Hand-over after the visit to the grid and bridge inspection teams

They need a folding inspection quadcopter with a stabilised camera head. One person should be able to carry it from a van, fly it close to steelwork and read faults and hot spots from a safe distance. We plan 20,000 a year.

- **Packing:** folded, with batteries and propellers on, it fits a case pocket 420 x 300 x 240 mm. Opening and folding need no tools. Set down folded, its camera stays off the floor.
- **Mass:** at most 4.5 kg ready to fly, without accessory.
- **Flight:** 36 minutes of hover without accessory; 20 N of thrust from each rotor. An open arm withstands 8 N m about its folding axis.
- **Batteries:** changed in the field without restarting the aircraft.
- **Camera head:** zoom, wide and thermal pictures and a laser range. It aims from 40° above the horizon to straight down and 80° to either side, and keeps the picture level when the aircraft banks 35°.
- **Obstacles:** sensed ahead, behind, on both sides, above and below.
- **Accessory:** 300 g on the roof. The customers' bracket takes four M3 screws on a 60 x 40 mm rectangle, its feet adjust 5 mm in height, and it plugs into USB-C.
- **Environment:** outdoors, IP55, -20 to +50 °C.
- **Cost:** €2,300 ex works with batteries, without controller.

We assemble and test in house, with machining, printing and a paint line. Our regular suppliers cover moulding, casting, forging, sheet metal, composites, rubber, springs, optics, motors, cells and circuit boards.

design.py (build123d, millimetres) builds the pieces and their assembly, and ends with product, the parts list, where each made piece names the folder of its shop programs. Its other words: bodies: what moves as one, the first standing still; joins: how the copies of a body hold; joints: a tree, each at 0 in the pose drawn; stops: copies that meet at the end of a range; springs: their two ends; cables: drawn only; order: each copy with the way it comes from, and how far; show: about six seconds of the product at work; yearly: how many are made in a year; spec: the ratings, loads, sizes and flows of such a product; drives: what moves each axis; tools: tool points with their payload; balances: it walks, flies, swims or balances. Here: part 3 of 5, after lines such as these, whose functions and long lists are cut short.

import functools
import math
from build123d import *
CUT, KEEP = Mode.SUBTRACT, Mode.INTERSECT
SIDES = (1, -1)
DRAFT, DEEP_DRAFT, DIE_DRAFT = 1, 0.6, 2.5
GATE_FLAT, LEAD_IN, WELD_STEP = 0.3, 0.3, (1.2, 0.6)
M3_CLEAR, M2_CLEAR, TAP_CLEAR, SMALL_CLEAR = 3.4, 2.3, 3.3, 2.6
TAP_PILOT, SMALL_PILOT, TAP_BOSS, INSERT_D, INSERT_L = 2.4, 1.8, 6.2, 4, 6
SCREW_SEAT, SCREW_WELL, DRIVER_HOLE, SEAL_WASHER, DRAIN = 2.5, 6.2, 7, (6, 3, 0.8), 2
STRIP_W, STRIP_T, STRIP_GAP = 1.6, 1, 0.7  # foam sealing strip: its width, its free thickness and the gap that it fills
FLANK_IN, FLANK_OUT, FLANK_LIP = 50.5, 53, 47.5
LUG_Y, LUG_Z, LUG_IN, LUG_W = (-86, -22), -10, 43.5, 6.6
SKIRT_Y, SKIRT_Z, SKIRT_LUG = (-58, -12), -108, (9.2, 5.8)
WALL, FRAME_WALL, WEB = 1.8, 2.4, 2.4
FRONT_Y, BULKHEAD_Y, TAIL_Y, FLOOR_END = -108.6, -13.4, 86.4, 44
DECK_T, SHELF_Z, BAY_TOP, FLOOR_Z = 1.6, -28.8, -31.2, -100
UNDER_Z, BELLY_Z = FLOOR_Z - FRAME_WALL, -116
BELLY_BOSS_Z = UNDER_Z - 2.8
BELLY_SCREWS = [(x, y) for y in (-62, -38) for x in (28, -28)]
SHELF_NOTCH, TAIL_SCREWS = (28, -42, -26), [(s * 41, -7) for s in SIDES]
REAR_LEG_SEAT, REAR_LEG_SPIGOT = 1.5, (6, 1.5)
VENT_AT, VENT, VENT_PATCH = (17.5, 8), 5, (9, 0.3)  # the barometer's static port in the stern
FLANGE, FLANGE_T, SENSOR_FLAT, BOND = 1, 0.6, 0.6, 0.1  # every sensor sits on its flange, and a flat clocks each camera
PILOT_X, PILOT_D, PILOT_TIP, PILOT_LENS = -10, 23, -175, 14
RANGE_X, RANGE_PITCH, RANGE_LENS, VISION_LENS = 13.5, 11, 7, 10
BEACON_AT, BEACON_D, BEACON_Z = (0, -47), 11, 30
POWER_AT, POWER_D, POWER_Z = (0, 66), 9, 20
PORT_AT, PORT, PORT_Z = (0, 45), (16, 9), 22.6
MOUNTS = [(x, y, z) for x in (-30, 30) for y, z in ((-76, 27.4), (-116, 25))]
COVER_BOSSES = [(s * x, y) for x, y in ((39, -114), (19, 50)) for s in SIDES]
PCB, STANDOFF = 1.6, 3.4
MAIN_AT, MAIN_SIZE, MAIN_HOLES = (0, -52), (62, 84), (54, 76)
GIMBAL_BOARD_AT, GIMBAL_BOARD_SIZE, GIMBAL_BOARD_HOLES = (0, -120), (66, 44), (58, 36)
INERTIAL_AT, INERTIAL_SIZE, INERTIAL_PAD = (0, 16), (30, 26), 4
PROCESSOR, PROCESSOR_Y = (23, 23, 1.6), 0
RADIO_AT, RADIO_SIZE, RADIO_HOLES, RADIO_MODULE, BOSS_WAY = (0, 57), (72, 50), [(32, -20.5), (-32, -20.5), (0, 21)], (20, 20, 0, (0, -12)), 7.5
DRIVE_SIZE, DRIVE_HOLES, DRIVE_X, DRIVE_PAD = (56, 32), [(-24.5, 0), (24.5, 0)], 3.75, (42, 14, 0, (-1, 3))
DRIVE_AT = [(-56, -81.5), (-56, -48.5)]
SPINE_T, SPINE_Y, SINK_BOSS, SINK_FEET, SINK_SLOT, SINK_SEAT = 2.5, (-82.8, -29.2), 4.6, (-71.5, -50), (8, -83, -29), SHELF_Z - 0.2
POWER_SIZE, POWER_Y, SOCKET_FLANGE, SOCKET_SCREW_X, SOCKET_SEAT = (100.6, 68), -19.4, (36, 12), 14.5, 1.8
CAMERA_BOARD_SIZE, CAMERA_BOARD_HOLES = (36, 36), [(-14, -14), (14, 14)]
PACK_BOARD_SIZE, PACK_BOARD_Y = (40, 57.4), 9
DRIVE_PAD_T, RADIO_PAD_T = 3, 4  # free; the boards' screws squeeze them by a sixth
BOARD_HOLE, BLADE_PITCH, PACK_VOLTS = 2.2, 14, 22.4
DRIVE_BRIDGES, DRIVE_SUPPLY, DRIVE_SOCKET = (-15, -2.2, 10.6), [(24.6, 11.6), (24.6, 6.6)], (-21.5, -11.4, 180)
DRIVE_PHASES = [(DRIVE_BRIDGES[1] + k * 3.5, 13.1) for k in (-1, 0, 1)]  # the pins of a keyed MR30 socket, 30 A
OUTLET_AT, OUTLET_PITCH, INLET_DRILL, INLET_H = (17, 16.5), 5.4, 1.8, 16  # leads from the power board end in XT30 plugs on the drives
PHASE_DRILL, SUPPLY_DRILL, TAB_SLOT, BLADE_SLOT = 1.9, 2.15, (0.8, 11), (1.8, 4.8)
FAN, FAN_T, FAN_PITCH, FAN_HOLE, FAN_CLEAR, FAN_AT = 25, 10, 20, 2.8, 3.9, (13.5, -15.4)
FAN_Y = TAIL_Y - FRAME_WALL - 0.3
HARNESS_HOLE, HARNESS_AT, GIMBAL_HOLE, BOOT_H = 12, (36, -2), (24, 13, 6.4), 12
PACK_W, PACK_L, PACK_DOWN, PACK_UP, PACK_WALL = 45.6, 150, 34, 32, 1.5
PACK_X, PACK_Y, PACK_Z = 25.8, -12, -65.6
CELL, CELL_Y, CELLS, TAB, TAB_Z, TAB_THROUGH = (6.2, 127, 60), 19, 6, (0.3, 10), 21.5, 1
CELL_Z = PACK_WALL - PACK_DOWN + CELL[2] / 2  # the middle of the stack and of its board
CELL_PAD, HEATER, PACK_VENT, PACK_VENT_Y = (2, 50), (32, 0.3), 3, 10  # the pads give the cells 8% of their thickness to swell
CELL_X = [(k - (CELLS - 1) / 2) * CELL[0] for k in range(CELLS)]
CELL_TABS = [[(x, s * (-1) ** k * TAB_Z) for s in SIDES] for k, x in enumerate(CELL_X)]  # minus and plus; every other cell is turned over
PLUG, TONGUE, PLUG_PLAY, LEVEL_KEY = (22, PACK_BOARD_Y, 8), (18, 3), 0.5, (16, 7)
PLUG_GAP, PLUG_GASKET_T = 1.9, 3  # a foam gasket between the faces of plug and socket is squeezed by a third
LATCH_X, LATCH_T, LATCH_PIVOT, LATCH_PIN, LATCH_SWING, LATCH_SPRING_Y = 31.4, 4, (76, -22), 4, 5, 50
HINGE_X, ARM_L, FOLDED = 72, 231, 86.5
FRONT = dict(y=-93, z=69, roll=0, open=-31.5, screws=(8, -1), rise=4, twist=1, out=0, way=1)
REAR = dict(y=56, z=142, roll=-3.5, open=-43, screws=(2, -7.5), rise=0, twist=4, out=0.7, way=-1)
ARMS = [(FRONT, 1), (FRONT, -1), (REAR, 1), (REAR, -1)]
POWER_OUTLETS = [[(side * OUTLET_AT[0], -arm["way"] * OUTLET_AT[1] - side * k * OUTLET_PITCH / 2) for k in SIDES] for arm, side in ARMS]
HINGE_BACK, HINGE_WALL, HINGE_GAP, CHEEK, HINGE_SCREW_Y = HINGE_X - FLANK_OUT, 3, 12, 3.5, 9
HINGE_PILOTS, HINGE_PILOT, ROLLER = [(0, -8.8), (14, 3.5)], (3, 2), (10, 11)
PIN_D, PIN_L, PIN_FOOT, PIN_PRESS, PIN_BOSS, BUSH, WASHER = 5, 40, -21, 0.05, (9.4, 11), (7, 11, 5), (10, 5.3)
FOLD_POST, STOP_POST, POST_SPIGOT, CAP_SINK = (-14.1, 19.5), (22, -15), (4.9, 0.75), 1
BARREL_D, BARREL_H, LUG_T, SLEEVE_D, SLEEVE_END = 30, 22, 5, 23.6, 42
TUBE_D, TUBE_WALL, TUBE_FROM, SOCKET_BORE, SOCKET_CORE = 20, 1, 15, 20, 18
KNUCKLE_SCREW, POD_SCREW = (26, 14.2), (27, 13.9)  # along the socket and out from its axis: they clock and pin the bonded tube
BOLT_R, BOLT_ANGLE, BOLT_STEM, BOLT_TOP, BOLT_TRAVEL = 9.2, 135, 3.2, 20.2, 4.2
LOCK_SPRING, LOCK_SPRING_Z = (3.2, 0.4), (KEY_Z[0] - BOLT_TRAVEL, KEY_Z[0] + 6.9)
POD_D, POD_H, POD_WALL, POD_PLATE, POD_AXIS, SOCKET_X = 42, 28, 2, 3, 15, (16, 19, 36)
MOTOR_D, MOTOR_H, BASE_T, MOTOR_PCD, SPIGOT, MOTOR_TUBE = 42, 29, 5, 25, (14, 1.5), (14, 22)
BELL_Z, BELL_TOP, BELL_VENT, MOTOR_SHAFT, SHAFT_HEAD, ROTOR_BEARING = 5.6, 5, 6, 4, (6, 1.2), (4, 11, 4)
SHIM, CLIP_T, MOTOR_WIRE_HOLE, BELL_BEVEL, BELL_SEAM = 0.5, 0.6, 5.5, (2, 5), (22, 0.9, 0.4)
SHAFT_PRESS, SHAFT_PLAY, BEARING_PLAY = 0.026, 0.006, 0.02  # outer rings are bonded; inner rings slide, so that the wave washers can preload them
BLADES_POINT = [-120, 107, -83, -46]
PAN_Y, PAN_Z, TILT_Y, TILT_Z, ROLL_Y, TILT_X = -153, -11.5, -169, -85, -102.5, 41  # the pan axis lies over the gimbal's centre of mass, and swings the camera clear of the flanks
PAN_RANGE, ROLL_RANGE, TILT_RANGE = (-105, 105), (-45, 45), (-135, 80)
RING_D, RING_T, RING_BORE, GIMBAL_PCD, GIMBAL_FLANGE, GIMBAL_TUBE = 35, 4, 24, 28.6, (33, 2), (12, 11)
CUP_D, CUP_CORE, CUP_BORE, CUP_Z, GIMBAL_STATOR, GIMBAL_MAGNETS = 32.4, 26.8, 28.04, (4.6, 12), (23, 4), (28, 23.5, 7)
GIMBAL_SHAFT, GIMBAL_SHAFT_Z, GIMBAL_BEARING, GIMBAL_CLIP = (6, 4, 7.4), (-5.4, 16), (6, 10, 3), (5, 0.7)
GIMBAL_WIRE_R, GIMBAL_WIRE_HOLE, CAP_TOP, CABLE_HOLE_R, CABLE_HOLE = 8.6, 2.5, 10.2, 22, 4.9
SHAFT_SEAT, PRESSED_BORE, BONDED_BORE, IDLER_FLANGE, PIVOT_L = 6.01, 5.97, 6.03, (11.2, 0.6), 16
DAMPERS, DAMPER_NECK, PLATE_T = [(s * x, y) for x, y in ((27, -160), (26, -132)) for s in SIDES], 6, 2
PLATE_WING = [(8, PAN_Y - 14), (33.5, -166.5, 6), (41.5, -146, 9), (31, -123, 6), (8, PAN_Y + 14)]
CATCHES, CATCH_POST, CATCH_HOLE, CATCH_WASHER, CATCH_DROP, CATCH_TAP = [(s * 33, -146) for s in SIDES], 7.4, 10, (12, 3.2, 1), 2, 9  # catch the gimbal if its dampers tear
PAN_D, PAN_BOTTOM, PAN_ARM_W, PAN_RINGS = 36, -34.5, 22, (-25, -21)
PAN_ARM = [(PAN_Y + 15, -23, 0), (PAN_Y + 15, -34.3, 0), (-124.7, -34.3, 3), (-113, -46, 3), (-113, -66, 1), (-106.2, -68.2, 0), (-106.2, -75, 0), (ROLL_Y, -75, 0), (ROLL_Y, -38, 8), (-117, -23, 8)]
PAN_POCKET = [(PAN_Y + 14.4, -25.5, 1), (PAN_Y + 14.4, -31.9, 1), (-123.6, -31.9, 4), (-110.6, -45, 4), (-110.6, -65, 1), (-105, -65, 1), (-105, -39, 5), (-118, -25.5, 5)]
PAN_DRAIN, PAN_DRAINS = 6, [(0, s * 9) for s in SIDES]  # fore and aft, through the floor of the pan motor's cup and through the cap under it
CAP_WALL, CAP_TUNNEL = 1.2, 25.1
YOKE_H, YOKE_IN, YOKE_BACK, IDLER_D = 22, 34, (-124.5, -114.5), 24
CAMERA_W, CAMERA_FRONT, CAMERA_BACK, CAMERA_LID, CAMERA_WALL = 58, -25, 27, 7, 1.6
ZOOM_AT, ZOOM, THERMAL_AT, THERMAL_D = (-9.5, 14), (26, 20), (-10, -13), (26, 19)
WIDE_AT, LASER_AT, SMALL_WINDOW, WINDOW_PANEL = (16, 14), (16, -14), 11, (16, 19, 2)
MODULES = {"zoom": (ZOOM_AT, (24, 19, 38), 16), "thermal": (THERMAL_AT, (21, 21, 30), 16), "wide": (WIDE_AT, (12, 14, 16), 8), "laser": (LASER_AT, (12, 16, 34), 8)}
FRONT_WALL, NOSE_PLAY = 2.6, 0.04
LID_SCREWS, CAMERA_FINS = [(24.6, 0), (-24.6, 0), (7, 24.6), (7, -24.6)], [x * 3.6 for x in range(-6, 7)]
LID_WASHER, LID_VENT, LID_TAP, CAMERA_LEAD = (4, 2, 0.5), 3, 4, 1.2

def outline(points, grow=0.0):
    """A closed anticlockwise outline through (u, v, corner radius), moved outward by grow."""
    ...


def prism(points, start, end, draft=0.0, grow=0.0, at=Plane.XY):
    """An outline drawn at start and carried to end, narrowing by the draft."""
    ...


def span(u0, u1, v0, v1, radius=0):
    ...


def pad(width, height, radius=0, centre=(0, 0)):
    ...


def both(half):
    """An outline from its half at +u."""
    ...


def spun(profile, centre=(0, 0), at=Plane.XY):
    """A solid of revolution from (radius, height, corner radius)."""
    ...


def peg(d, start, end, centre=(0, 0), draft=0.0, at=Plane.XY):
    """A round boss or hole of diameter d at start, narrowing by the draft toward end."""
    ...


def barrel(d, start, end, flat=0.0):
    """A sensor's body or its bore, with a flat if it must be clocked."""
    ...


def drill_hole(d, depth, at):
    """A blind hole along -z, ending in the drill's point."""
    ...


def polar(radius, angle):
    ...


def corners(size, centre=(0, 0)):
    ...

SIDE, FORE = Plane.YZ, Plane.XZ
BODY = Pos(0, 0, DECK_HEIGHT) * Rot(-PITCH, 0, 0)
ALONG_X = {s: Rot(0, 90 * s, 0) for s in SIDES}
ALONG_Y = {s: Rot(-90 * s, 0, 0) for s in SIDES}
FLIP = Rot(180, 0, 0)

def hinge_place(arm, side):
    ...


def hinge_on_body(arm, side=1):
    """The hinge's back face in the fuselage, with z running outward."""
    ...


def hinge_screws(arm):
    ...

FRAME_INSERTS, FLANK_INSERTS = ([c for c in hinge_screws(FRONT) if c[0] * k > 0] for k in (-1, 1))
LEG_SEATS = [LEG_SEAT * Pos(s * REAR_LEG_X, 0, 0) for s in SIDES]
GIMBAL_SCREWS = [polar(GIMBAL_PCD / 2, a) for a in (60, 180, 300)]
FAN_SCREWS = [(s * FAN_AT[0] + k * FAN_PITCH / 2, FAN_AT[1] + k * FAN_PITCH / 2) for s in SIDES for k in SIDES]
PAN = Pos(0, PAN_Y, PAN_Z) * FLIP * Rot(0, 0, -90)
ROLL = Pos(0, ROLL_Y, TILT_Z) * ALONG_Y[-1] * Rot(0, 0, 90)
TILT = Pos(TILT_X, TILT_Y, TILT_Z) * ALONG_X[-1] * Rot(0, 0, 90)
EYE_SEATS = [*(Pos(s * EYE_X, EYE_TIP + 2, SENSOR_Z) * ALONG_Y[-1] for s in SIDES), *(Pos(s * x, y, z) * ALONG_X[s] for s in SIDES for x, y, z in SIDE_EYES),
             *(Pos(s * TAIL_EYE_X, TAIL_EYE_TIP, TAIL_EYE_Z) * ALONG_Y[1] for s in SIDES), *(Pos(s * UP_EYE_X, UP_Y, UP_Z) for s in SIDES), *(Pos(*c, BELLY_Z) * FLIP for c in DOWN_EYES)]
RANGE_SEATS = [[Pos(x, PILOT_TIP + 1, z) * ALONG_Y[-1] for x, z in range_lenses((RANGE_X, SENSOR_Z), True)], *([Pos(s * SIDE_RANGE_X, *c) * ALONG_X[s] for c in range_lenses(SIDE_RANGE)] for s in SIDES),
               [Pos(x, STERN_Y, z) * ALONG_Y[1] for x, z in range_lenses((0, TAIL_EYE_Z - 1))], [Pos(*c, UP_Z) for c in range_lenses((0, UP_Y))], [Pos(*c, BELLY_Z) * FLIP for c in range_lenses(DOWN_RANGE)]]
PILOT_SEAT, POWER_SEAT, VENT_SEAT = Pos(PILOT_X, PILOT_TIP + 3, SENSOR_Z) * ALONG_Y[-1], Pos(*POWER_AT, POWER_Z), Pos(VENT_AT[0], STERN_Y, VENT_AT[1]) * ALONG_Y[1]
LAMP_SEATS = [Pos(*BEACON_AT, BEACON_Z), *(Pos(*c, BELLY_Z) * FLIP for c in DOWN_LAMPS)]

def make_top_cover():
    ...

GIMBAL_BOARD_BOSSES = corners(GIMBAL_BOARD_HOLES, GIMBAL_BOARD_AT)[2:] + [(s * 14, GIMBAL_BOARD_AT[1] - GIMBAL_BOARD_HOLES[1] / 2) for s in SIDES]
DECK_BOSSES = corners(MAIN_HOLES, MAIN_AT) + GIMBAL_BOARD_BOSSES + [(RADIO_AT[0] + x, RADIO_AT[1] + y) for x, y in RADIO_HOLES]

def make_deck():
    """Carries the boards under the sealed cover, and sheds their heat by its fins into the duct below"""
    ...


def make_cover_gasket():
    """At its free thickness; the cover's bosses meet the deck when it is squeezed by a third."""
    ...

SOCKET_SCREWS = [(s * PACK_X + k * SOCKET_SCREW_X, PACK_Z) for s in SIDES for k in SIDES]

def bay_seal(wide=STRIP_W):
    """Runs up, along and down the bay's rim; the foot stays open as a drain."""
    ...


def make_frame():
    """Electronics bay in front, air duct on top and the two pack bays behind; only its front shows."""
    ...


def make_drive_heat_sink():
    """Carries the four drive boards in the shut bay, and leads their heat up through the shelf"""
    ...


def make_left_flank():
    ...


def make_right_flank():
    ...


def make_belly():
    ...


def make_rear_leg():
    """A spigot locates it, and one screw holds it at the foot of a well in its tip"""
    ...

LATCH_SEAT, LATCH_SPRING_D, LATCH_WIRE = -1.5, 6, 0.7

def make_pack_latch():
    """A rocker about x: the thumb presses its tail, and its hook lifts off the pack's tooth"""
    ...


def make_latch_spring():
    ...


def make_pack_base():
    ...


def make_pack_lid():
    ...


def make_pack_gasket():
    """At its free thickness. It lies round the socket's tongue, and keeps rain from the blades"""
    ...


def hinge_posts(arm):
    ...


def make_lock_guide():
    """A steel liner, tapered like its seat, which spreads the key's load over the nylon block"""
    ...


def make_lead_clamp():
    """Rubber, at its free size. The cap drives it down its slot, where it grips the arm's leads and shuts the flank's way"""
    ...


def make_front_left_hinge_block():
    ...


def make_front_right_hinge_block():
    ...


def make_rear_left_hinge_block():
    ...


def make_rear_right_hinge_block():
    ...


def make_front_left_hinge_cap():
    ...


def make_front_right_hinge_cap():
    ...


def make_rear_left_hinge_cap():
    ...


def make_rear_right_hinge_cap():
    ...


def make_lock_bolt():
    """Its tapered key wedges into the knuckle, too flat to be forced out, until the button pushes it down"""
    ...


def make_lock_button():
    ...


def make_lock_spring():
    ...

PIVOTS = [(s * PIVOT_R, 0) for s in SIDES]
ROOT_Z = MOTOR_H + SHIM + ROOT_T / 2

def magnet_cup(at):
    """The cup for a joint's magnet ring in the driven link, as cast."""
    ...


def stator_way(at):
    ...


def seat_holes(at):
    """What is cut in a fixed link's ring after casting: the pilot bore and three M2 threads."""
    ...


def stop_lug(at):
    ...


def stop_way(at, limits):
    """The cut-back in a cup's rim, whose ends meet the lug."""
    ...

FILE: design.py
def gimbal_plate_casting():
    low = PAN_Z - RING_T
    with BuildPart() as plate:
        add(peg(RING_D + 0.4, low, PAN_Z, (0, PAN_Y), DIE_DRAFT))
        add([prism([(s * p[0], *p[1:]) for p in PLATE_WING], low, low + PLATE_T) for s in SIDES])
        add(stop_lug(PAN))
        add([peg(DAMPER_NECK, -20, 0, c) for c in DAMPERS] + [peg(CATCH_HOLE, -20, 0, c) for c in CATCHES] + [stator_way(PAN)], mode=CUT)
    return plate.part


def make_gimbal_plate():
    with BuildPart() as plate:
        add(gimbal_plate_casting())
        add(seat_holes(PAN), mode=CUT)
    return plate.part


PAN_SKIRT = PAN_Z - CUP_Z[1] - 2


def pan_skirt():
    return peg(PAN_D - 4.2, PAN_SKIRT, PAN_BOTTOM - 1, (0, PAN_Y), -DIE_DRAFT) - peg(10.5, PAN_SKIRT, PAN_Z - GIMBAL_SHAFT_Z[1], (0, PAN_Y), 5)


def pan_drains():
    """The pan motor's cup opens upward; rain leaves it through its floor"""
    return [peg(PAN_DRAIN, PAN_Z - CUP_Z[1], PAN_SKIRT, (x, PAN_Y + y), -DIE_DRAFT) for x, y in PAN_DRAINS]


def pan_cable_hole():
    return peg(CABLE_HOLE, -1, 6, (CABLE_HOLE_R, 0), 2, ROLL)


def pan_arm_casting():
    with BuildPart() as arm:
        add(prism(PAN_ARM, 0, PAN_ARM_W / 2, 1.5, at=SIDE))
        mirror(about=Plane.YZ)
        (step, groove), r, rim = PAN_RINGS, PAN_D / 2 - 0.5, PAN_Z - CUP_Z[0]
        add(spun([(0, PAN_BOTTOM), (PAN_D / 2, PAN_BOTTOM, 0.8), (PAN_D / 2, step), (r, step + 0.5), (r, groove - 0.6), (r - 0.5, groove), (r, groove + 0.6), (r, rim), (0, rim)], (0, PAN_Y)))
        add(peg(RING_D, 0, RING_T, at=ROLL) & prism(both([(0, ROLL_Y - RING_T), (20, ROLL_Y - RING_T + 0.5), (20, ROLL_Y + 1)]), -120, 0))
        add(prism(pad(PAN_ARM_W - 0.4, 30, centre=(0, TILT_Z + 22)), -ROLL_Y, 2 - ROLL_Y, at=FORE) & prism(both([(0, ROLL_Y - 2), (12, ROLL_Y - 1.5), (12, ROLL_Y + 1)]), -120, 0))
        # Cable pockets in both sides
        for s in SIDES:
            add(prism(PAN_POCKET, s * 0.9, s * PAN_ARM_W / 2, -2, -0.4, SIDE) - peg(PAN_D - 0.4, 0, PAN_SKIRT - 1, (0, PAN_Y)), mode=CUT)
        add([magnet_cup(PAN), stop_way(PAN, PAN_RANGE), pan_skirt(), *pan_drains(), stator_way(ROLL), pan_cable_hole()], mode=CUT)
        add(stop_lug(ROLL))
    return arm.part


def rotor_seat(at, depth, d=PRESSED_BORE):
    """The magnet ring's bore and the shaft's hole, cut in one set-up so that the ring runs true."""
    return peg(CUP_BORE, CUP_Z[1], CUP_Z[0] - 1, at=at) + peg(d, CUP_Z[1], CUP_Z[1] + depth, at=at)


def make_pan_arm():
    with BuildPart() as arm:
        add(pan_arm_casting())
        add([rotor_seat(PAN, 5), *seat_holes(ROLL)], mode=CUT)
    return arm.part


PAN_COVER = [(PAN_Y + 14.4, -24), (PAN_Y + 14.4, -33.3), (-124.3, -33.3, 3.4), (-112, -45.6, 3.4), (-112, -65.4, 0.8), (-103.5, -65.4, 0.8), (-103.5, -38.4, 7), (-117.4, -24, 7)]


def make_pan_arm_cover():
    with BuildPart() as cover:
        add(prism(PAN_COVER, 0, 0.8))
    return cover.part


def make_pan_cap():
    with BuildPart() as cap:
        add(spun([(0, -1.2), (PAN_D / 2 - 1.6, -1.2), (PAN_D / 2 - 0.9, 0), (PAN_D / 2 - 1.8, 0), (PAN_D / 2 - 1.9, 1.6), (PAN_D / 2 - 3, 1.6), (PAN_D / 2 - 3.1, 0), (0, 0)]))
        with Locations(*PAN_DRAINS):
            Hole(PAN_DRAIN / 2)
    return cap.part


IDLER = Pos(-TILT_X, TILT_Y, TILT_Z) * ALONG_X[1]
YOKE_NOSE, GROOVE_TOP = TILT_Y - RING_D / 2 + GATE_FLAT, TILT_Z + 3.4


def yoke_groove():
    """The cable's way from the roll shaft to the tilt motor, open below"""
    back, rear = YOKE_BACK
    way = both([(30.5, back + 1.4, 2), (YOKE_IN + 1.5, -129), (YOKE_IN + 1.5, TILT_Y + 20, 1), (TILT_X - 1.5, TILT_Y + 20, 1), (TILT_X - 1.5, -127, 2), (32, rear - 4, 2)])
    return prism(way, GROOVE_TOP, TILT_Z - YOKE_H, -1.5, -0.15)


def yoke_cable_hole():
    return peg(CABLE_HOLE, -1, 3, (CABLE_HOLE_R, 0), 2, TILT)


def idler_way():
    return peg(GIMBAL_BEARING[1] - 1.6, RING_T + 1, -1, draft=-2, at=IDLER)


def yoke_casting():
    back, rear = YOKE_BACK
    inner = TILT_X - RING_T
    plan = both([(33, rear, 5), (TILT_X + 0.4, -125.5, 5), (TILT_X + 0.4, YOKE_NOSE), (inner, YOKE_NOSE), (inner, TILT_Y + 17), (YOKE_IN, TILT_Y + 19), (YOKE_IN, -129.5, 2), (29.5, back, 2)][::-1])
    with BuildPart() as yoke:
        add([prism(plan, TILT_Z, TILT_Z + k * 19, DRAFT) for k in SIDES])
        bar = prism(span(TILT_Y, -100, TILT_Z - YOKE_H / 2, TILT_Z + YOKE_H / 2), -TILT_X, TILT_X, at=SIDE)
        hubs = [peg(RING_D, 0, 5, at=TILT), peg(IDLER_D, 0, 5, at=IDLER), peg(CUP_D, CUP_Z[1], CUP_Z[1] + 2.2, at=ROLL)]
        add(bar.fuse(*hubs), mode=KEEP)
        add(peg(CUP_D, CUP_Z[1] + 2, CUP_Z[0], at=ROLL))
        add([magnet_cup(ROLL), stop_way(ROLL, ROLL_RANGE), stator_way(TILT), yoke_groove(), yoke_cable_hole(), idler_way()], mode=CUT)
        add(stop_lug(TILT))
    return yoke.part


def make_roll_yoke():
    with BuildPart() as yoke:
        add(yoke_casting())
        add([rotor_seat(ROLL, 6), *seat_holes(TILT), peg(GIMBAL_BEARING[1] + BEARING_PLAY, -1, RING_T + 0.3, at=IDLER)], mode=CUT)
    return yoke.part


def joint_cap_skin(wall=0.0):
    """A dome over the encoder with a tunnel for the cable, toward -z like the motor base's back."""
    brim = -GIMBAL_FLANGE[1]
    dome = spun([(0, brim + bool(wall)), (12 - wall, brim + bool(wall)), (11.7 - wall, wall - CAP_TOP, 2 - wall), (0, wall - CAP_TOP)])
    return dome + prism(span(0, CAP_TUNNEL, -4, 4, 2.4), bool(wall), 1.5 + wall - CAP_TOP, 2, -wall)


def joint_cap_casting():
    brim = -GIMBAL_FLANGE[1]
    with BuildPart() as cap:
        add(joint_cap_skin())
        add(peg(GIMBAL_FLANGE[0] + 0.6, brim, brim - CAP_WALL, draft=10))
        add([joint_cap_skin(CAP_WALL), peg(GIMBAL_FLANGE[0] + 0.6, brim, 1)], mode=CUT)
    return cap.part


def make_joint_cap():
    with BuildPart() as cap:
        add(joint_cap_casting())
        add([peg(M2_CLEAR, 0, -4, c) for c in GIMBAL_SCREWS], mode=CUT)
    return cap.part


def make_idler_cap():
    with BuildPart() as cap:
        add(spun([(0, -5), (7, -5, 1), (7.6, -3), (IDLER_D / 2 - 1.5, -2.6, 1), (IDLER_D / 2 - 1, 0), (IDLER_D / 2 - 3, 0), (IDLER_D / 2 - 3.2, -1.4), (6.4, -1.7), (5.9, -3.8), (0, -3.8)]))
    return cap.part


# The camera's origin lies where tilt and roll cross
CAMERA_FACE = FORE.offset(-CAMERA_FRONT)
CAMERA_SEAT = Pos(TILT_X, 0, 0) * ALONG_X[-1]
CAMERA_IDLER = Pos(-TILT_X, 0, 0) * ALONG_X[1]
CAMERA_L = CAMERA_BACK - CAMERA_FRONT
CAMERA_STOPS = CAMERA_SEAT * Rot(0, 0, 90)
PIVOT_STEP = PIVOT_L - IDLER_FLANGE[1] - 0.4


def camera_room():
    return prism(pad(CAMERA_W, CAMERA_W, 5), -CAMERA_L - 1, -FRONT_WALL, 1.3, -CAMERA_WALL, CAMERA_FACE)


def camera_windows():
    """Each window's seat and the opening behind it."""
    seats = [prism(pad(*ZOOM, 2, ZOOM_AT), -1.1, 4, -DIE_DRAFT, 0.1, CAMERA_FACE), peg(THERMAL_D[1] + 0.2, 0.4, 4, THERMAL_AT, -DIE_DRAFT, CAMERA_FACE),
             *(peg(SMALL_WINDOW + 0.2, -1.1, 4, c, -DIE_DRAFT, CAMERA_FACE) for c in (WIDE_AT, LASER_AT))]
    return seats + [peg(bore - 1, -FRONT_WALL, 4, at, -DIE_DRAFT, CAMERA_FACE) for at, _, bore in MODULES.values()]


def camera_pins():
    return [peg(GIMBAL_SHAFT[0] - 0.9, 5, 20, draft=1.5, at=seat) for seat in (CAMERA_SEAT, CAMERA_IDLER)]


def camera_casting():
    with BuildPart() as camera:
        rows = [(-CAMERA_L, 0), (-1.2, -0.9), (0, -2.1)]
        add(Solid.make_loft([CAMERA_FACE * Pos(0, 0, z) * outline(pad(CAMERA_W, CAMERA_W, 5), grow) for z, grow in rows], ruled=True))
        add(peg(THERMAL_D[0], 0, 2.5, THERMAL_AT, 20, CAMERA_FACE))
        add([prism(span(x - 1, x + 1, 26, CAMERA_W / 2 + 2.6), -CAMERA_L, -6, 0.55, at=CAMERA_FACE) for x in CAMERA_FINS])
        add([peg(CUP_D + 0.4, CUP_Z[1] + 1.2, CUP_Z[0], draft=1.5, at=CAMERA_SEAT), peg(14, CUP_Z[1] + 1.2, CUP_Z[0] + 1, draft=5, at=CAMERA_IDLER)])
        add(camera_room(), mode=CUT)
        # Pads for the tilt shafts and the lid's screws
        for x, z in LID_SCREWS:
            wide = 4.4 if z == 0 else 2.3
            rib = span(math.copysign(22.8, x), math.copysign(27.6, x), -wide, wide, 1) if z == 0 else span(x - wide, x + wide, math.copysign(22.6, z), math.copysign(27.6, z), 1)
            add(prism(rib, -CAMERA_L, -2, -DRAFT, at=CAMERA_FACE) & prism(pad(CAMERA_W, CAMERA_W, 5), -CAMERA_L, 0, 1, -0.5, CAMERA_FACE))
        # A rib along each optical module clocks it, and its draft leads the module in
        for (x, z), (wide, high, _), _ in MODULES.values():
            edge = z - math.copysign(high / 2 + 0.03, z)
            add(prism(span(x - wide / 2 + 1, x + wide / 2 - 1, edge, edge - math.copysign(1.4, z)), -FRONT_WALL, -FRONT_WALL - 2, DIE_DRAFT, at=CAMERA_FACE))
        add([magnet_cup(CAMERA_SEAT), stop_way(CAMERA_STOPS, TILT_RANGE), *camera_windows(), *camera_pins()], mode=CUT)
        add([prism(pad(*WINDOW_PANEL, c), -0.5, 1, -DIE_DRAFT, at=CAMERA_FACE) for c in (WIDE_AT, LASER_AT)], mode=CUT)
    return camera.part


def make_camera_housing():
    with BuildPart() as camera:
        add(camera_casting())
        add([rotor_seat(CAMERA_SEAT, 7.5, BONDED_BORE), peg(BONDED_BORE, 4, PIVOT_STEP, at=CAMERA_IDLER), drill_hole(5.8, PIVOT_STEP + 0.5, CAMERA_IDLER * FLIP)], mode=CUT)
        add([peg(bore, -FRONT_WALL, 4, at, at=CAMERA_FACE) for at, _, bore in MODULES.values()], mode=CUT)
        add([spun([(0, 1), (1, 1), (1, -6.4), (0, -7)], at=Pos(x, CAMERA_BACK, z) * ALONG_Y[1]) for x, z in LID_SCREWS], mode=CUT)
    return camera.part


LID_Y = CAMERA_BACK + STRIP_GAP
LID_FACE, CAMERA_BOARD_Y = FORE.offset(-LID_Y), LID_Y + 0.6


def camera_lid_skin(wall=0.0):
    rows = [(bool(wall), 0), (wall / 2 - 2, -0.1), (wall - CAMERA_LID, -5.2 + wall / 2)]
    return Solid.make_loft([LID_FACE * Pos(0, 0, z) * outline(pad(CAMERA_W, CAMERA_W, 7.5), grow - wall) for z, grow in rows], ruled=True)


def camera_lid_wells():
    return [peg(4.6, -2, -CAMERA_LID - 1, c, -3, LID_FACE) for c in LID_SCREWS]


def camera_lid_casting():
    with BuildPart() as lid:
        add(camera_lid_skin() + prism(pad(CAMERA_W, CAMERA_W, 5), 0, -1.2, at=LID_FACE))
        add(camera_lid_skin(CAMERA_WALL), mode=CUT)
        add([peg(7.2, 0, -CAMERA_LID, c, -3, LID_FACE) & camera_lid_skin(CAMERA_WALL / 2) for c in LID_SCREWS])
        add([peg(4.4, 0, STRIP_GAP, c, 3, LID_FACE) for c in LID_SCREWS])  # stops that set the seal's squeeze
        add([peg(4.8, LID_Y - CAMERA_BOARD_Y, 1 - CAMERA_LID, c, -3, LID_FACE) for c in CAMERA_BOARD_HOLES])
        add(camera_lid_wells(), mode=CUT)
    return lid.part


def make_camera_lid():
    """Its board's holes are blind, its screws have sealing washers, and a membrane lets the camera breathe"""
    with BuildPart() as lid:
        add(camera_lid_casting())
        add([peg(M2_CLEAR, 1, -3, c, at=LID_FACE) for c in LID_SCREWS] + [peg(LID_VENT, 0, -CAMERA_LID - 1, at=LID_FACE)], mode=CUT)
        add([drill_hole(2, LID_TAP + 0.6, Pos(x, CAMERA_BOARD_Y, z) * ALONG_Y[-1]) for x, z in CAMERA_BOARD_HOLES], mode=CUT)
    return lid.part


# ---------------------------------------------------------------- bare boards
def board(size, *holes):
    """holes: a diameter, or a slot's width and length, and its places, each."""
    with BuildPart() as part:
        with BuildSketch():
            RectangleRounded(*size, 1)
            for hole, places in holes:
                with Locations(*places):
                    if isinstance(hole, tuple):
                        SlotOverall(*hole[::-1], rotation=90, mode=CUT)
                    else:
                        Circle(hole / 2, mode=CUT)
        extrude(amount=PCB)
    return part.part


def blade_slots(x, y):
    """Where a pack connector's blades pass."""
    return BLADE_SLOT, [(x + s * BLADE_PITCH / 2, y) for s in SIDES]


GIMBAL_BOARD_SCREWS = [(x - GIMBAL_BOARD_AT[0], y - GIMBAL_BOARD_AT[1]) for x, y in GIMBAL_BOARD_BOSSES]
RADIO_WAYS = [(x - RADIO_AT[0], y - RADIO_AT[1]) for x, y in COVER_BOSSES if y > 0]


def make_main_board():
    return board(MAIN_SIZE, (BOARD_HOLE, corners(MAIN_HOLES)))


def make_gimbal_board():
    return board(GIMBAL_BOARD_SIZE, (BOARD_HOLE, GIMBAL_BOARD_SCREWS))


def make_radio_board():
    return board(RADIO_SIZE, (BOARD_HOLE, RADIO_HOLES), (BOSS_WAY, RADIO_WAYS))


def make_inertial_board():
    return board(INERTIAL_SIZE)


def make_drive_board():
    return board(DRIVE_SIZE, (BOARD_HOLE, DRIVE_HOLES), (PHASE_DRILL, DRIVE_PHASES), (INLET_DRILL, DRIVE_SUPPLY))


def make_power_board():
    return board(POWER_SIZE, *((SUPPLY_DRILL, pair) for pair in POWER_OUTLETS), *(blade_slots(s * PACK_X, 0) for s in SIDES))


def make_camera_board():
    return board(CAMERA_BOARD_SIZE, (BOARD_HOLE, CAMERA_BOARD_HOLES))


def make_pack_board():
    return board(PACK_BOARD_SIZE, *((TAB_SLOT, pair) for pair in CELL_TABS), blade_slots(0, CELL_Z))

# ---------------------------------------------------------------- bought parts
def tube(outside, bore, length):
    return spun(span(bore / 2, outside / 2, 0, length))


def screw(d, length, head, high, key=0.0):
    """A button or pan head with a hexagon socket of size key, or else a cross recess."""
    point = 0.12 * d if d == int(d) else 0.8 * d
    with BuildPart() as part:
        add(spun([(0, -length), (d / 2 - min(point, 0.4 * d), -length), (d / 2, point - length), (d / 2, 0), (head / 2, 0), (head / 2, high * (0.15 if key else 0.45)), (head * 0.42, high * (0.55 if key else 0.8)), (head * (0.22 if key else 0.3), high), (0, high)]))
        with BuildSketch(Plane.XY.offset(high)):
            if key:
                RegularPolygon(key / 2, 6, major_radius=False)
            else:
                Rectangle(d, d / 4)
                Rectangle(d / 4, d)
        extrude(amount=-0.6 * high, mode=CUT)
    return part.part


def e_clip(groove, outside, thick):
    return tube(outside, groove, thick) - prism([(0, -0.42 * groove), (outside, -0.6 * groove), (outside, 0.6 * groove), (0, 0.42 * groove)], -1, 2)


def bearing_rings(bore, outside, width):
    step = (outside - bore) * 0.3
    balls = lambda play: Pos(0, 0, width / 3 - play) * tube(bore + 1.5 * step + 2 * play, bore, width / 3 + 2 * play)
    return tube(bore + step, bore, width) + balls(0), tube(outside, bore + step + 0.2, width) - balls(0.02) - tube(outside - step, bore, 0.3) - Pos(0, 0, width - 0.3) * tube(outside - step, bore, 0.3)


def stator(outside, stack, bore, overhang):
    """Twelve laminated teeth, each with its coil."""
    root, shoe = bore / 2 + 0.07 * outside, outside / 2 - 0.04 * outside
    with BuildPart() as part:
        add([tube(2 * root, bore, stack), tube(outside, 2 * shoe, stack)])
        for k in range(12):
            add(prism(pad(0.47 * root, stack + 2 * overhang, 0.2 * root, (0, stack / 2)), root - 0.2, shoe + 0.2, at=Rot(0, 0, 30 * k) * SIDE.location))
            add(prism(span(shoe - 0.5, outside, -0.4, 0.4), -1, stack + 1, at=Rot(0, 0, 30 * k + 15)), mode=CUT)
    return part.part


def magnet_ring(outside, bore, length):
    """A steel ring lined with fourteen magnets."""
    with BuildPart() as part:
        add(tube(outside, bore, length))
        add([prism(span(bore / 2 - 1, (outside + bore) / 4, -0.5, 0.5), -1, length + 1, at=Rot(0, 0, 360 / 14 * k)) for k in range(14)], mode=CUT)
    return part.part


def lens(d, length, centre=(0, 0)):
    """A lens barrel with its front at z = 0 and a domed glass."""
    return spun([(0, -0.2), (d * 0.16, -0.35), (d * 0.3, -0.9), (d * 0.4, -0.2), (d * 0.4, 0), (d / 2, 0), (d / 2, -length), (0, -length)], centre)


def sensor(d, length, flat=0.0):
    """Its flange bears on the shell at z = 0."""
    return (Pos(0, 0, FLANGE_T) * lens(d, length + FLANGE_T) & barrel(d, 1, -length, flat)) + tube(d + 2 * FLANGE, 0.85 * d, FLANGE_T)


def vision_camera():
    return sensor(VISION_LENS, 6.5, SENSOR_FLAT) + prism(pad(8, 5), -6.5, -9)


def flanged(d, length, rise, radius):
    """A lamp's dome or a button's cap."""
    return spun([(0, rise), (d / 2, rise, radius), (d / 2, FLANGE_T), (d / 2 + FLANGE, FLANGE_T), (d / 2 + FLANGE, 0), (d / 2, 0), (d / 2, -length), (0, -length)])


def accessory_port():
    """USB-C"""
    return prism(pad(*PORT, 2), 0, -8) + prism(pad(*PORT, 2), 0, FLANGE_T, grow=FLANGE) - prism(pad(8.4, 2.6, 1.2), 1, -6)


def arm_tube():
    """Its ends are ground for the glue line. Two holes in line clock knuckle and pod, and a slot faces the pod's hole."""
    length, r, ground = ARM_L - TUBE_FROM - SOCKET_X[1], TUBE_D / 2, SOCKET_BORE / 2 - BOND
    near, far, pod_hole = SLEEVE_END - TUBE_FROM + 0.5, length - SOCKET_X[2] + SOCKET_X[1] - 1.5, ARM_L - TUBE_FROM - POD_SCREW[0]
    ends = [(ground - LEAD_IN, 0), (ground, LEAD_IN), (ground, near), (r, near), (r, far), (ground, far), (ground, length - LEAD_IN), (ground - LEAD_IN, length)]
    holes = [peg(d, 0, -TUBE_D, (0, z), at=FORE) for d, z in ((2.05, KNUCKLE_SCREW[0] - TUBE_FROM), (2.25, pod_hole))] + [prism(pad(5.4, 2.3, 1.1, (0, pod_hole)), 0, TUBE_D, at=FORE)]
    return spun(ends + [(r - TUBE_WALL, length), (r - TUBE_WALL, 0)]).cut(*holes)


def fan():
    """Frame, struts, hub and blades of an axial fan, blowing toward z = 0."""
    with BuildPart() as part:
        add(prism(pad(FAN, FAN, 2), 0, FAN_T))
        add([peg(22.6, 0, FAN_T), *(peg(FAN_HOLE, 0, FAN_T, c) for c in corners((FAN_PITCH, FAN_PITCH)))], mode=CUT)
        add([peg(13, 0, FAN_T - 0.5), *(prism(span(0, 12, -1, 1), 0, 1.6, at=Rot(0, 0, a)) for a in (0, 120, 240))])
        add([prism([(-2.6, 2.5), (-2, 2.5), (2.6, 9), (2, 9)], 5.5, 10.6, at=Rot(0, 0, 360 / 7 * k) * SIDE.location) for k in range(7)])
    return part.part


def damper():
    low, top = PAN_Z - RING_T, -DECK_T
    half = [(4.6, low - 1.5), (4.6, low), (DAMPER_NECK / 2, low), (DAMPER_NECK / 2, low + PLATE_T), (4.2, low + PLATE_T), (5.6, (low + PLATE_T + top) / 2, 6), (4.2, top), (DAMPER_NECK / 2, top), (DAMPER_NECK / 2, 0), (4.6, 0), (4.6, 1.5)]
    return spun(half + [(0, 1.5), (0, 0.5), (1.6, 0.5), (1.6, top - 1), (3.8, (low + PLATE_T + top) / 2, 3), (1.6, low + PLATE_T + 1), (1.6, low - 1.5)])


def module(name):
    """A camera or rangefinder behind the housing's front wall, with its nose in the reamed bore."""
    at, (wide, high, length), bore = MODULES[name]
    return Pos(*at, -FRONT_WALL) * (prism(pad(wide, high, 2), 0, -length) + Pos(0, 0, 1.4) * lens(bore - NOSE_PLAY, 1.4))


def cell():
    """A pouch with two flat tabs, which reach through the board's slots and lie against one side of them."""
    tabs = [prism(pad(*TAB, centre=((TAB_SLOT[0] - TAB[0]) / 2, s * TAB_Z)), 0, PACK_BOARD_Y - TAB_THROUGH - CELL_Y) for s in SIDES]
    return prism(pad(CELL[0], CELL[2], 2), 0, CELL[1]) + tabs


def pack_plug():
    """Its sprung contacts bear on both faces of the socket's tongue."""
    contacts = [prism(pad(3, PLUG_PLAY, centre=(s * BLADE_PITCH / 2, k * (TONGUE[1] + PLUG_PLAY) / 2)), 2, PLUG[1] - 1) for s in SIDES for k in SIDES]
    return prism(pad(PLUG[0], PLUG[2], 1), 0, PLUG[1]) - prism(pad(*TONGUE), 2, 10, grow=PLUG_PLAY) + contacts


SOCKET_FLANGE_T, SOCKET_FACE = BULKHEAD_Y - FRAME_WALL + 0.05 - POWER_Y, PACK_Y + PACK_BOARD_Y - PLUG[1] - PLUG_GAP - POWER_Y


def pack_socket():
    """Screwed to the bulkhead by its flange; its face carries the gasket."""
    tip = SOCKET_FACE + PLUG_GAP + 5.6
    body = prism(pad(*SOCKET_FLANGE, 2), 0, SOCKET_FLANGE_T) + prism(pad(PLUG[0], PLUG[2], 1), 0, SOCKET_FACE) + prism(pad(*TONGUE), SOCKET_FACE, tip - 1) + prism(pad(*TONGUE), tip - 1, tip, 40)
    return body.cut(*(peg(2, 0, SOCKET_FLANGE_T, (s * SOCKET_SCREW_X, 0)) for s in SIDES))


def grommet(hole, wall):
    """Sits in a round or oval hole of a wall that lies under z = 0."""
    shape = lambda low, high, grow: prism(pad(*hole), low, high, grow=grow) if isinstance(hole, tuple) else peg(hole + 2 * grow, low, high)
    return shape(0, 1.2, 1.5) + shape(-wall, 0, 0) + shape(-wall - 1.2, -wall, 1.5) - shape(-5, 5, -1)


def gimbal_boot():
    """A grommet with a bellows on top, in which the gimbal's leads make a loop."""
    rows = [(1.2, 0), (3.5, -1.2), (5.8, 0), (8.1, -1.2), (10.4, 0), (BOOT_H, -2)]
    outer, inner = (Solid.make_loft([Pos(0, 0, z) * outline(pad(*GIMBAL_HOLE), grow - wall) for z, grow in rows], ruled=True) for wall in (0, 1))
    return grommet(GIMBAL_HOLE, DECK_T) + (outer - inner)


def shelf_grommet():
    """Slides into the shelf's notch from the side."""
    (x, front, rear), edge = SHELF_NOTCH, FLANK_IN - STRIP_T
    lips = [prism(span(x - 1.5, edge, front - 1.5, rear + 1.5), z, z + k * 1.2) for z, k in ((SHELF_Z, 1), (BAY_TOP, -1))]
    return prism(span(x, edge, front, rear), BAY_TOP, SHELF_Z).fuse(*lips) - prism(span(x, edge, front, rear, 3), BAY_TOP - 2, SHELF_Z + 2, grow=-1.2)


def seal_loop(points, grow=0.0):
    """A foam strip laid inside an outline, at its free thickness."""
    return prism(points, 0, STRIP_T, grow=grow) - prism(points, 0, STRIP_T, grow=grow - STRIP_W)


def dowel(d, length):
    return spun([(0, 0), (d / 2 - 0.5, 0), (d / 2, 0.5), (d / 2, length - 0.5), (d / 2 - 0.5, length), (0, length)])


def hinge_bush():
    outside, flange, length = BUSH
    rise = HINGE_GAP - BARREL_H / 2 - SHIM
    return spun([(PIN_D / 2 + 0.02, 1 - length), (outside / 2, 1 - length), (outside / 2, 0), (flange / 2, 0), (flange / 2, rise), (PIN_D / 2 + 0.02, rise)])


def insert():
    return spun(span(1.5, INSERT_D / 2, -INSERT_L, 0))


# ---------------------------------------------------------------- where the copies stand
def point(place, *at):
    return [round(v, 3) for v in (place * Pos(*(at or (0, 0, 0)))).position]


def way(place, *along):
    return [round(b - a, 5) for a, b in zip(place.position, (place * Pos(*(along or (0, 0, 1)))).position)]


def rotor_turn(pod_at, heading):
    x, y, _ = way(pod_at.inverse(), *polar(1, heading), 0)
    return math.degrees(math.atan2(y, x)) - 90


ARM_NAMES = ["front left", "front right", "rear left", "rear right"]
HANDS = [arm["way"] * side for arm, side in ARMS]
HINGES = [hinge_place(arm, side) for arm, side in ARMS]
BOOMS = [hinge * Rot(0, 0, hand * arm["open"]) for hinge, hand, (arm, _) in zip(HINGES, HANDS, ARMS)]
BOLTS = [hinge * Rot(0, 0, hand * BOLT_ANGLE) * Pos(BOLT_R, 0, 0) for hinge, hand in zip(HINGES, HANDS)]
PODS = [boom * Pos(ARM_L, 0, 0) * Rot(hand * arm["twist"], 0, 0) * Rot(0, 0, 180) * Rot(90 - 90 * arm["way"], 0, 0) * Rot(0, arm["rise"], 0) * Pos(0, 0, POD_AXIS) for boom, hand, (arm, _) in zip(BOOMS, HANDS, ARMS)]
TURNS = [rotor_turn(pod_at, heading) for pod_at, heading in zip(PODS, BLADES_POINT)]
ROTORS = [pod_at * Rot(0, 0, turn) for pod_at, turn in zip(PODS, TURNS)]
BLADES = [[rotor * Pos(*pivot, ROOT_Z) * Rot(0, 0, 90) * Rot(90 - 90 * arm["way"], 0, 0) for pivot in PIVOTS] for rotor, (arm, _) in zip(ROTORS, ARMS)]
BLADE_PIVOTS = [rotor * Pos(*pivot, MOTOR_H) for rotor in ROTORS for pivot in PIVOTS]
JOINTS = [BODY * PAN, BODY * ROLL, BODY * TILT]
CAMERA = BODY * Pos(0, TILT_Y, TILT_Z)
FACE = CAMERA * CAMERA_FACE.location
PACKS = [BODY * Pos(s * PACK_X, PACK_Y, PACK_Z) for s in SIDES]
LATCHES = [BODY * Pos(s * (LATCH_X + LATCH_T / 2), *LATCH_PIVOT) for s in SIDES]
DRIVES = [BODY * Pos(side * DRIVE_X, *DRIVE_AT[arm is REAR]) * ALONG_X[side] * Rot(0, 0, -90) for arm, side in ARMS]
POWER = BODY * Pos(0, POWER_Y, PACK_Z) * ALONG_Y[-1]
MAIN, GIMBAL_BOARD = BODY * Pos(*MAIN_AT, STANDOFF), BODY * Pos(*GIMBAL_BOARD_AT, STANDOFF)
INERTIAL, RADIO = BODY * Pos(*INERTIAL_AT, INERTIAL_PAD), BODY * Pos(*RADIO_AT, STANDOFF)
CAMERA_BOARD = CAMERA * Pos(0, CAMERA_BOARD_Y, 0) * ALONG_Y[-1]
PACK_BOARDS = [pack * Pos(0, PACK_BOARD_Y, CELL_Z) * ALONG_Y[1] for pack in PACKS]
FANS = [BODY * Pos(s * FAN_AT[0], FAN_Y, FAN_AT[1]) * ALONG_Y[-1] for s in SIDES]
FOLD_SIDES = [boom * Rot(90 - 90 * hand, 0, 0) for boom, hand in zip(BOOMS, HANDS)]  # each with its y toward the side that it folds to
SHELF_GROMMETS = [BODY, BODY * Pos(0, sum(SHELF_NOTCH[1:]), 0) * Rot(0, 0, 180)]
EYES, RANGERS, PILOT = [BODY * p for p in EYE_SEATS], [[BODY * p for p in pair] for pair in RANGE_SEATS], BODY * PILOT_SEAT
BEACONS, FLOODS = [BODY * p for p in LAMP_SEATS[:2]], [BODY * p for p in LAMP_SEATS[2:]]
CELL_FOOT = PACK_WALL - PACK_DOWN
CELL_TOP, CELL_RUN = CELL_FOOT + CELL[2], (CELL_Y + 4, CELL_Y + CELL[1] - 4)


def hinge_screw_places(hinge, arm):
    return [hinge * Pos(HINGE_WALL - HINGE_BACK + 0.22 - (z + HINGE_GAP) * math.tan(math.radians(DEEP_DRAFT)), y, z) * ALONG_X[1] for y, z in hinge_screws(arm)]


if __name__ == "__main__":
    m3_short, m3_long, m2, m2_short = screw(3, 8, 5.7, 1.65, 2), screw(3, 12, 5.7, 1.65, 2), screw(2, 6, 4, 1.6), screw(2, 5, 4, 1.6)
    tapping, small, stout = screw(2.9, 9.5, 5.5, 2.4), screw(2.2, 6.5, 4.2, 1.8), screw(3.5, 9.5, 6.6, 2.9)
    m2_long, small_long = screw(2, 8, 4, 1.6), screw(2.2, 9.5, 4.2, 1.8)
    rotor_inner, rotor_outer = bearing_rings(*ROTOR_BEARING)
    gimbal_inner, gimbal_outer = bearing_rings(*GIMBAL_BEARING)
    rotor_bearings = [pod_at * Pos(0, 0, z) for pod_at in PODS for z in (-SPIGOT[1], MOTOR_TUBE[1] - ROTOR_BEARING[2])]
    gimbal_bearings = [joint * Pos(0, 0, z) for joint in JOINTS for z in (-GIMBAL_FLANGE[1], GIMBAL_TUBE[1] - GIMBAL_BEARING[2])]
    idler = BODY * IDLER * Pos(0, 0, -IDLER_FLANGE[1])

    def copies(piece, places, then=Location()):
        return [place * then * piece for place in places]

    assembly = Compound(children=[
        BODY * make_frame(),  # Frame-1
        BODY * make_left_flank(),  # Left flank-1
        BODY * make_right_flank(),  # Right flank-1
        BODY * make_belly(),  # Belly-1
        *copies(make_rear_leg(), [BODY * seat for seat in LEG_SEATS]),  # Rear leg
        BODY * make_deck(),  # Deck-1
        BODY * make_cover_gasket(),  # Cover gasket-1
        *copies(grommet(HARNESS_HOLE, DECK_T), [BODY * Pos(s * HARNESS_AT[0], HARNESS_AT[1], 0) for s in SIDES]),  # Harness grommet
        BODY * Pos(0, PAN_Y, 0) * gimbal_boot(),  # Gimbal grommet-1
        *copies(shelf_grommet(), SHELF_GROMMETS),  # Shelf grommet
        *copies(prism(bay_seal(), 0, STRIP_T, at=SIDE), [BODY * Pos(x, 0, 0) for x in (FLANK_IN - STRIP_T, -FLANK_IN)]),  # Bay seal
        *copies(m3_short, [BODY * Pos(x, TAIL_Y, z) for x, z in TAIL_SCREWS], ALONG_Y[1]),  # Deck screw, thread lock
        BODY * make_top_cover(),  # Top cover-1
        BODY * VENT_SEAT * peg(VENT_PATCH[0], 0, VENT_PATCH[1]),  # Cover vent-1
        *copies(insert(), [BODY * Pos(*at) for at in MOUNTS]),  # Mount insert
        *copies(tube(*SEAL_WASHER), [BODY * Pos(x, y, -DECK_T) for x, y in COVER_BOSSES], FLIP),  # Cover washer
        *copies(tapping, [BODY * Pos(x, y, -DECK_T - SEAL_WASHER[2]) for x, y in COVER_BOSSES], FLIP),  # Cover screw
        *copies(tapping, [BODY * Pos(*c, BELLY_BOSS_Z - SCREW_SEAT) for c in BELLY_SCREWS], FLIP),  # Belly screw
        *copies(m3_short, [BODY * Pos(s * FLANK_OUT, y, LUG_Z) * ALONG_X[s] for s in SIDES for y in LUG_Y]),  # Flank screw, thread lock
        *copies(tapping, [BODY * Pos(s * FLANK_OUT, y, SKIRT_Z) * ALONG_X[s] for s in SIDES for y in SKIRT_Y]),  # Skirt screw
        *copies(tapping, [BODY * seat * Pos(0, 0, -REAR_LEG_SEAT) for seat in LEG_SEATS], FLIP),  # Rear leg screw
        *copies(insert(), [BODY * hinge_on_body(FRONT, s) * Pos(s * y, z, sunk) for s in SIDES for places, sunk in ((FLANK_INSERTS, 0), (FRAME_INSERTS, FLANK_IN - FLANK_OUT)) for y, z in places]),  # Hinge insert
        *copies(vision_camera(), EYES),  # Vision camera
        *copies(sensor(RANGE_LENS, 7), [pair[0] for pair in RANGERS]),  # Infrared emitter
        *copies(sensor(RANGE_LENS, 7), [pair[1] for pair in RANGERS]),  # Infrared receiver
        PILOT * sensor(PILOT_LENS, 11, SENSOR_FLAT),  # Pilot camera-1
        *copies(flanged(BEACON_D, 6, 3.5, 2.6), BEACONS),  # Beacon
        *copies(sensor(BEACON_D, 6), FLOODS),  # Landing light
        BODY * POWER_SEAT * flanged(POWER_D, 8, 1.4, 0.6),  # Power button-1
        BODY * Pos(*PORT_AT, PORT_Z) * accessory_port(),  # Accessory port-1
        MAIN * make_main_board(),  # Main board-1
        MAIN * Pos(0, PROCESSOR_Y, 0) * prism(pad(*PROCESSOR[:2]), 0, -PROCESSOR[2]),  # Processor-1
        MAIN * Pos(0, PROCESSOR_Y, 0) * prism(pad(*PROCESSOR[:2]), -PROCESSOR[2], -STANDOFF),  # Thermal pad-1
        GIMBAL_BOARD * make_gimbal_board(),  # Gimbal board-1
        RADIO * make_radio_board(),  # Radio board-1
        RADIO * prism(pad(*RADIO_MODULE), -STANDOFF, RADIO_PAD_T - STANDOFF, grow=-2),  # Radio pad-1
        *copies(m2, [BODY * Pos(*c, STANDOFF + PCB) for c in DECK_BOSSES]),  # Board screw, thread lock
        INERTIAL * prism(pad(*INERTIAL_SIZE), 0, -INERTIAL_PAD, grow=-2),  # Inertial damper pad-1
        INERTIAL * make_inertial_board(),  # Inertial board-1
        *copies(make_drive_board(), DRIVES),  # Drive board
        *copies(m2_short, [drive * Pos(*c, PCB) for drive in DRIVES for c in DRIVE_HOLES]),  # Drive screw, thread lock
        *copies(prism(pad(*DRIVE_PAD), 0, DRIVE_PAD_T), DRIVES, Pos(0, 0, SPINE_T / 2 - DRIVE_X)),  # Drive pad
        BODY * make_drive_heat_sink(),  # Drive heat sink-1
        BODY * Pos(0, 0, SINK_SEAT) * seal_loop(span(-SINK_SLOT[0] / 2, SINK_SLOT[0] / 2, *SINK_SLOT[1:]), STRIP_W),  # Sink seal-1
        *copies(m2, [BODY * Pos(0, y, UNDER_Z) for y in SINK_FEET], FLIP),  # Sink screw, thread lock
        POWER * make_power_board(),  # Power board-1
        *copies(pack_socket(), [POWER * Pos(s * PACK_X, 0, 0) for s in SIDES], FLIP),  # Pack socket
        *copies(make_pack_gasket(), [POWER * Pos(s * PACK_X, 0, -SOCKET_FACE) for s in SIDES], FLIP),  # Pack gasket
        *copies(m2_short, [BODY * Pos(x, PACK_Y - SOCKET_SEAT, z) for x, z in SOCKET_SCREWS], ALONG_Y[1]),  # Socket screw, thread lock
        *copies(fan(), FANS),  # Fan
        *copies(stout, [BODY * Pos(x, TAIL_Y, z) for x, z in FAN_SCREWS], ALONG_Y[1]),  # Fan screw
        *copies(make_pack_latch(), LATCHES),  # Pack latch
        *copies(make_latch_spring(), LATCHES, Pos(0, LATCH_SPRING_Y - LATCH_PIVOT[0], LATCH_SEAT)),  # Latch spring
        *copies(make_pack_base(), PACKS),  # Pack base
        *copies(make_pack_lid(), PACKS),  # Pack lid
        *copies(cell(), [pack * Pos(x, CELL_Y, CELL_Z) for pack in PACKS for x in CELL_X], ALONG_Y[1]),  # Cell
        *copies(prism(span(-CELL_PAD[0] / 2, CELL_PAD[0] / 2, *CELL_RUN), 0, CELL_PAD[1]), [pack * Pos(s * (CELLS * CELL[0] + CELL_PAD[0]) / 2, 0, CELL_TOP - CELL_PAD[1] - 4) for pack in PACKS for s in SIDES]),  # Cell pad
        *copies(prism(span(-HEATER[0] / 2 - 0.5, HEATER[0] / 2 + 0.5, *CELL_RUN), CELL_TOP, CELL_TOP + HEATER[1]), PACKS),  # Cell heater
        *copies(prism(span(-HEATER[0] / 2, HEATER[0] / 2, *CELL_RUN), CELL_TOP + HEATER[1], PACK_UP - PACK_WALL), PACKS),  # Cell cushion
        *copies(peg(VENT_PATCH[0], 0, VENT_PATCH[1]), PACKS, Pos(0, PACK_VENT_Y, CELL_FOOT)),  # Pack vent
        *copies(make_pack_board(), PACK_BOARDS),  # Pack board
        *copies(pack_plug(), PACK_BOARDS, Pos(0, CELL_Z, 0) * FLIP),  # Pack plug
        *copies(prism(pad(*LEVEL_KEY, 2), 0.3, -2.5) + peg(4.5, 0.3, 0.9, (-4.5, 0), 20), PACKS, Pos(0, PACK_L, 0) * ALONG_Y[1]),  # Level key
        HINGES[0] * make_front_left_hinge_block(),  # Front left hinge block-1
        HINGES[1] * make_front_right_hinge_block(),  # Front right hinge block-1
        HINGES[2] * make_rear_left_hinge_block(),  # Rear left hinge block-1
        HINGES[3] * make_rear_right_hinge_block(),  # Rear right hinge block-1
        HINGES[0] * make_front_left_hinge_cap(),  # Front left hinge cap-1
        HINGES[1] * make_front_right_hinge_cap(),  # Front right hinge cap-1
        HINGES[2] * make_rear_left_hinge_cap(),  # Rear left hinge cap-1
        HINGES[3] * make_rear_right_hinge_cap(),  # Rear right hinge cap-1
        *copies(m3_long, [place for hinge, (arm, _) in zip(HINGES, ARMS) for place in hinge_screw_places(hinge, arm)]),  # Hinge screw, thread lock
        *copies(tapping, [hinge * Pos(x, hand * y, HINGE_GAP + CHEEK - CAP_SINK) for hinge, hand, (arm, _) in zip(HINGES, HANDS, ARMS) for x, y in hinge_posts(arm)]),  # Hinge cap screw
        *copies(dowel(PIN_D, PIN_L), HINGES, Pos(0, 0, PIN_FOOT)),  # Hinge pin
        *copies(hinge_bush(), [boom * turn * Pos(0, 0, BARREL_H / 2) for boom in BOOMS for turn in (Location(), FLIP)]),  # Hinge bush
        *copies(tube(*WASHER, SHIM), HINGES, Pos(0, 0, -HINGE_GAP)),  # Hinge washer
        *copies(tube(*WASHER, SHIM), HINGES, Pos(0, 0, HINGE_GAP - SHIM)),  # Hinge wave washer
        *copies(make_lock_bolt(), BOLTS),  # Lock bolt
        *copies(make_lock_guide(), BOLTS),  # Lock guide
        *copies(tube(ROLLER[0], PIN_D + 0.3, ROLLER[1]), HINGES, Pos(0, 0, -ROLLER[1] / 2)),  # Lead roller
        *copies(make_lead_clamp(), HINGES),  # Lead clamp
        *copies(make_lock_spring(), BOLTS, Pos(0, 0, LOCK_SPRING_Z[0])),  # Lock spring
        *copies(make_lock_button(), BOLTS),  # Lock button
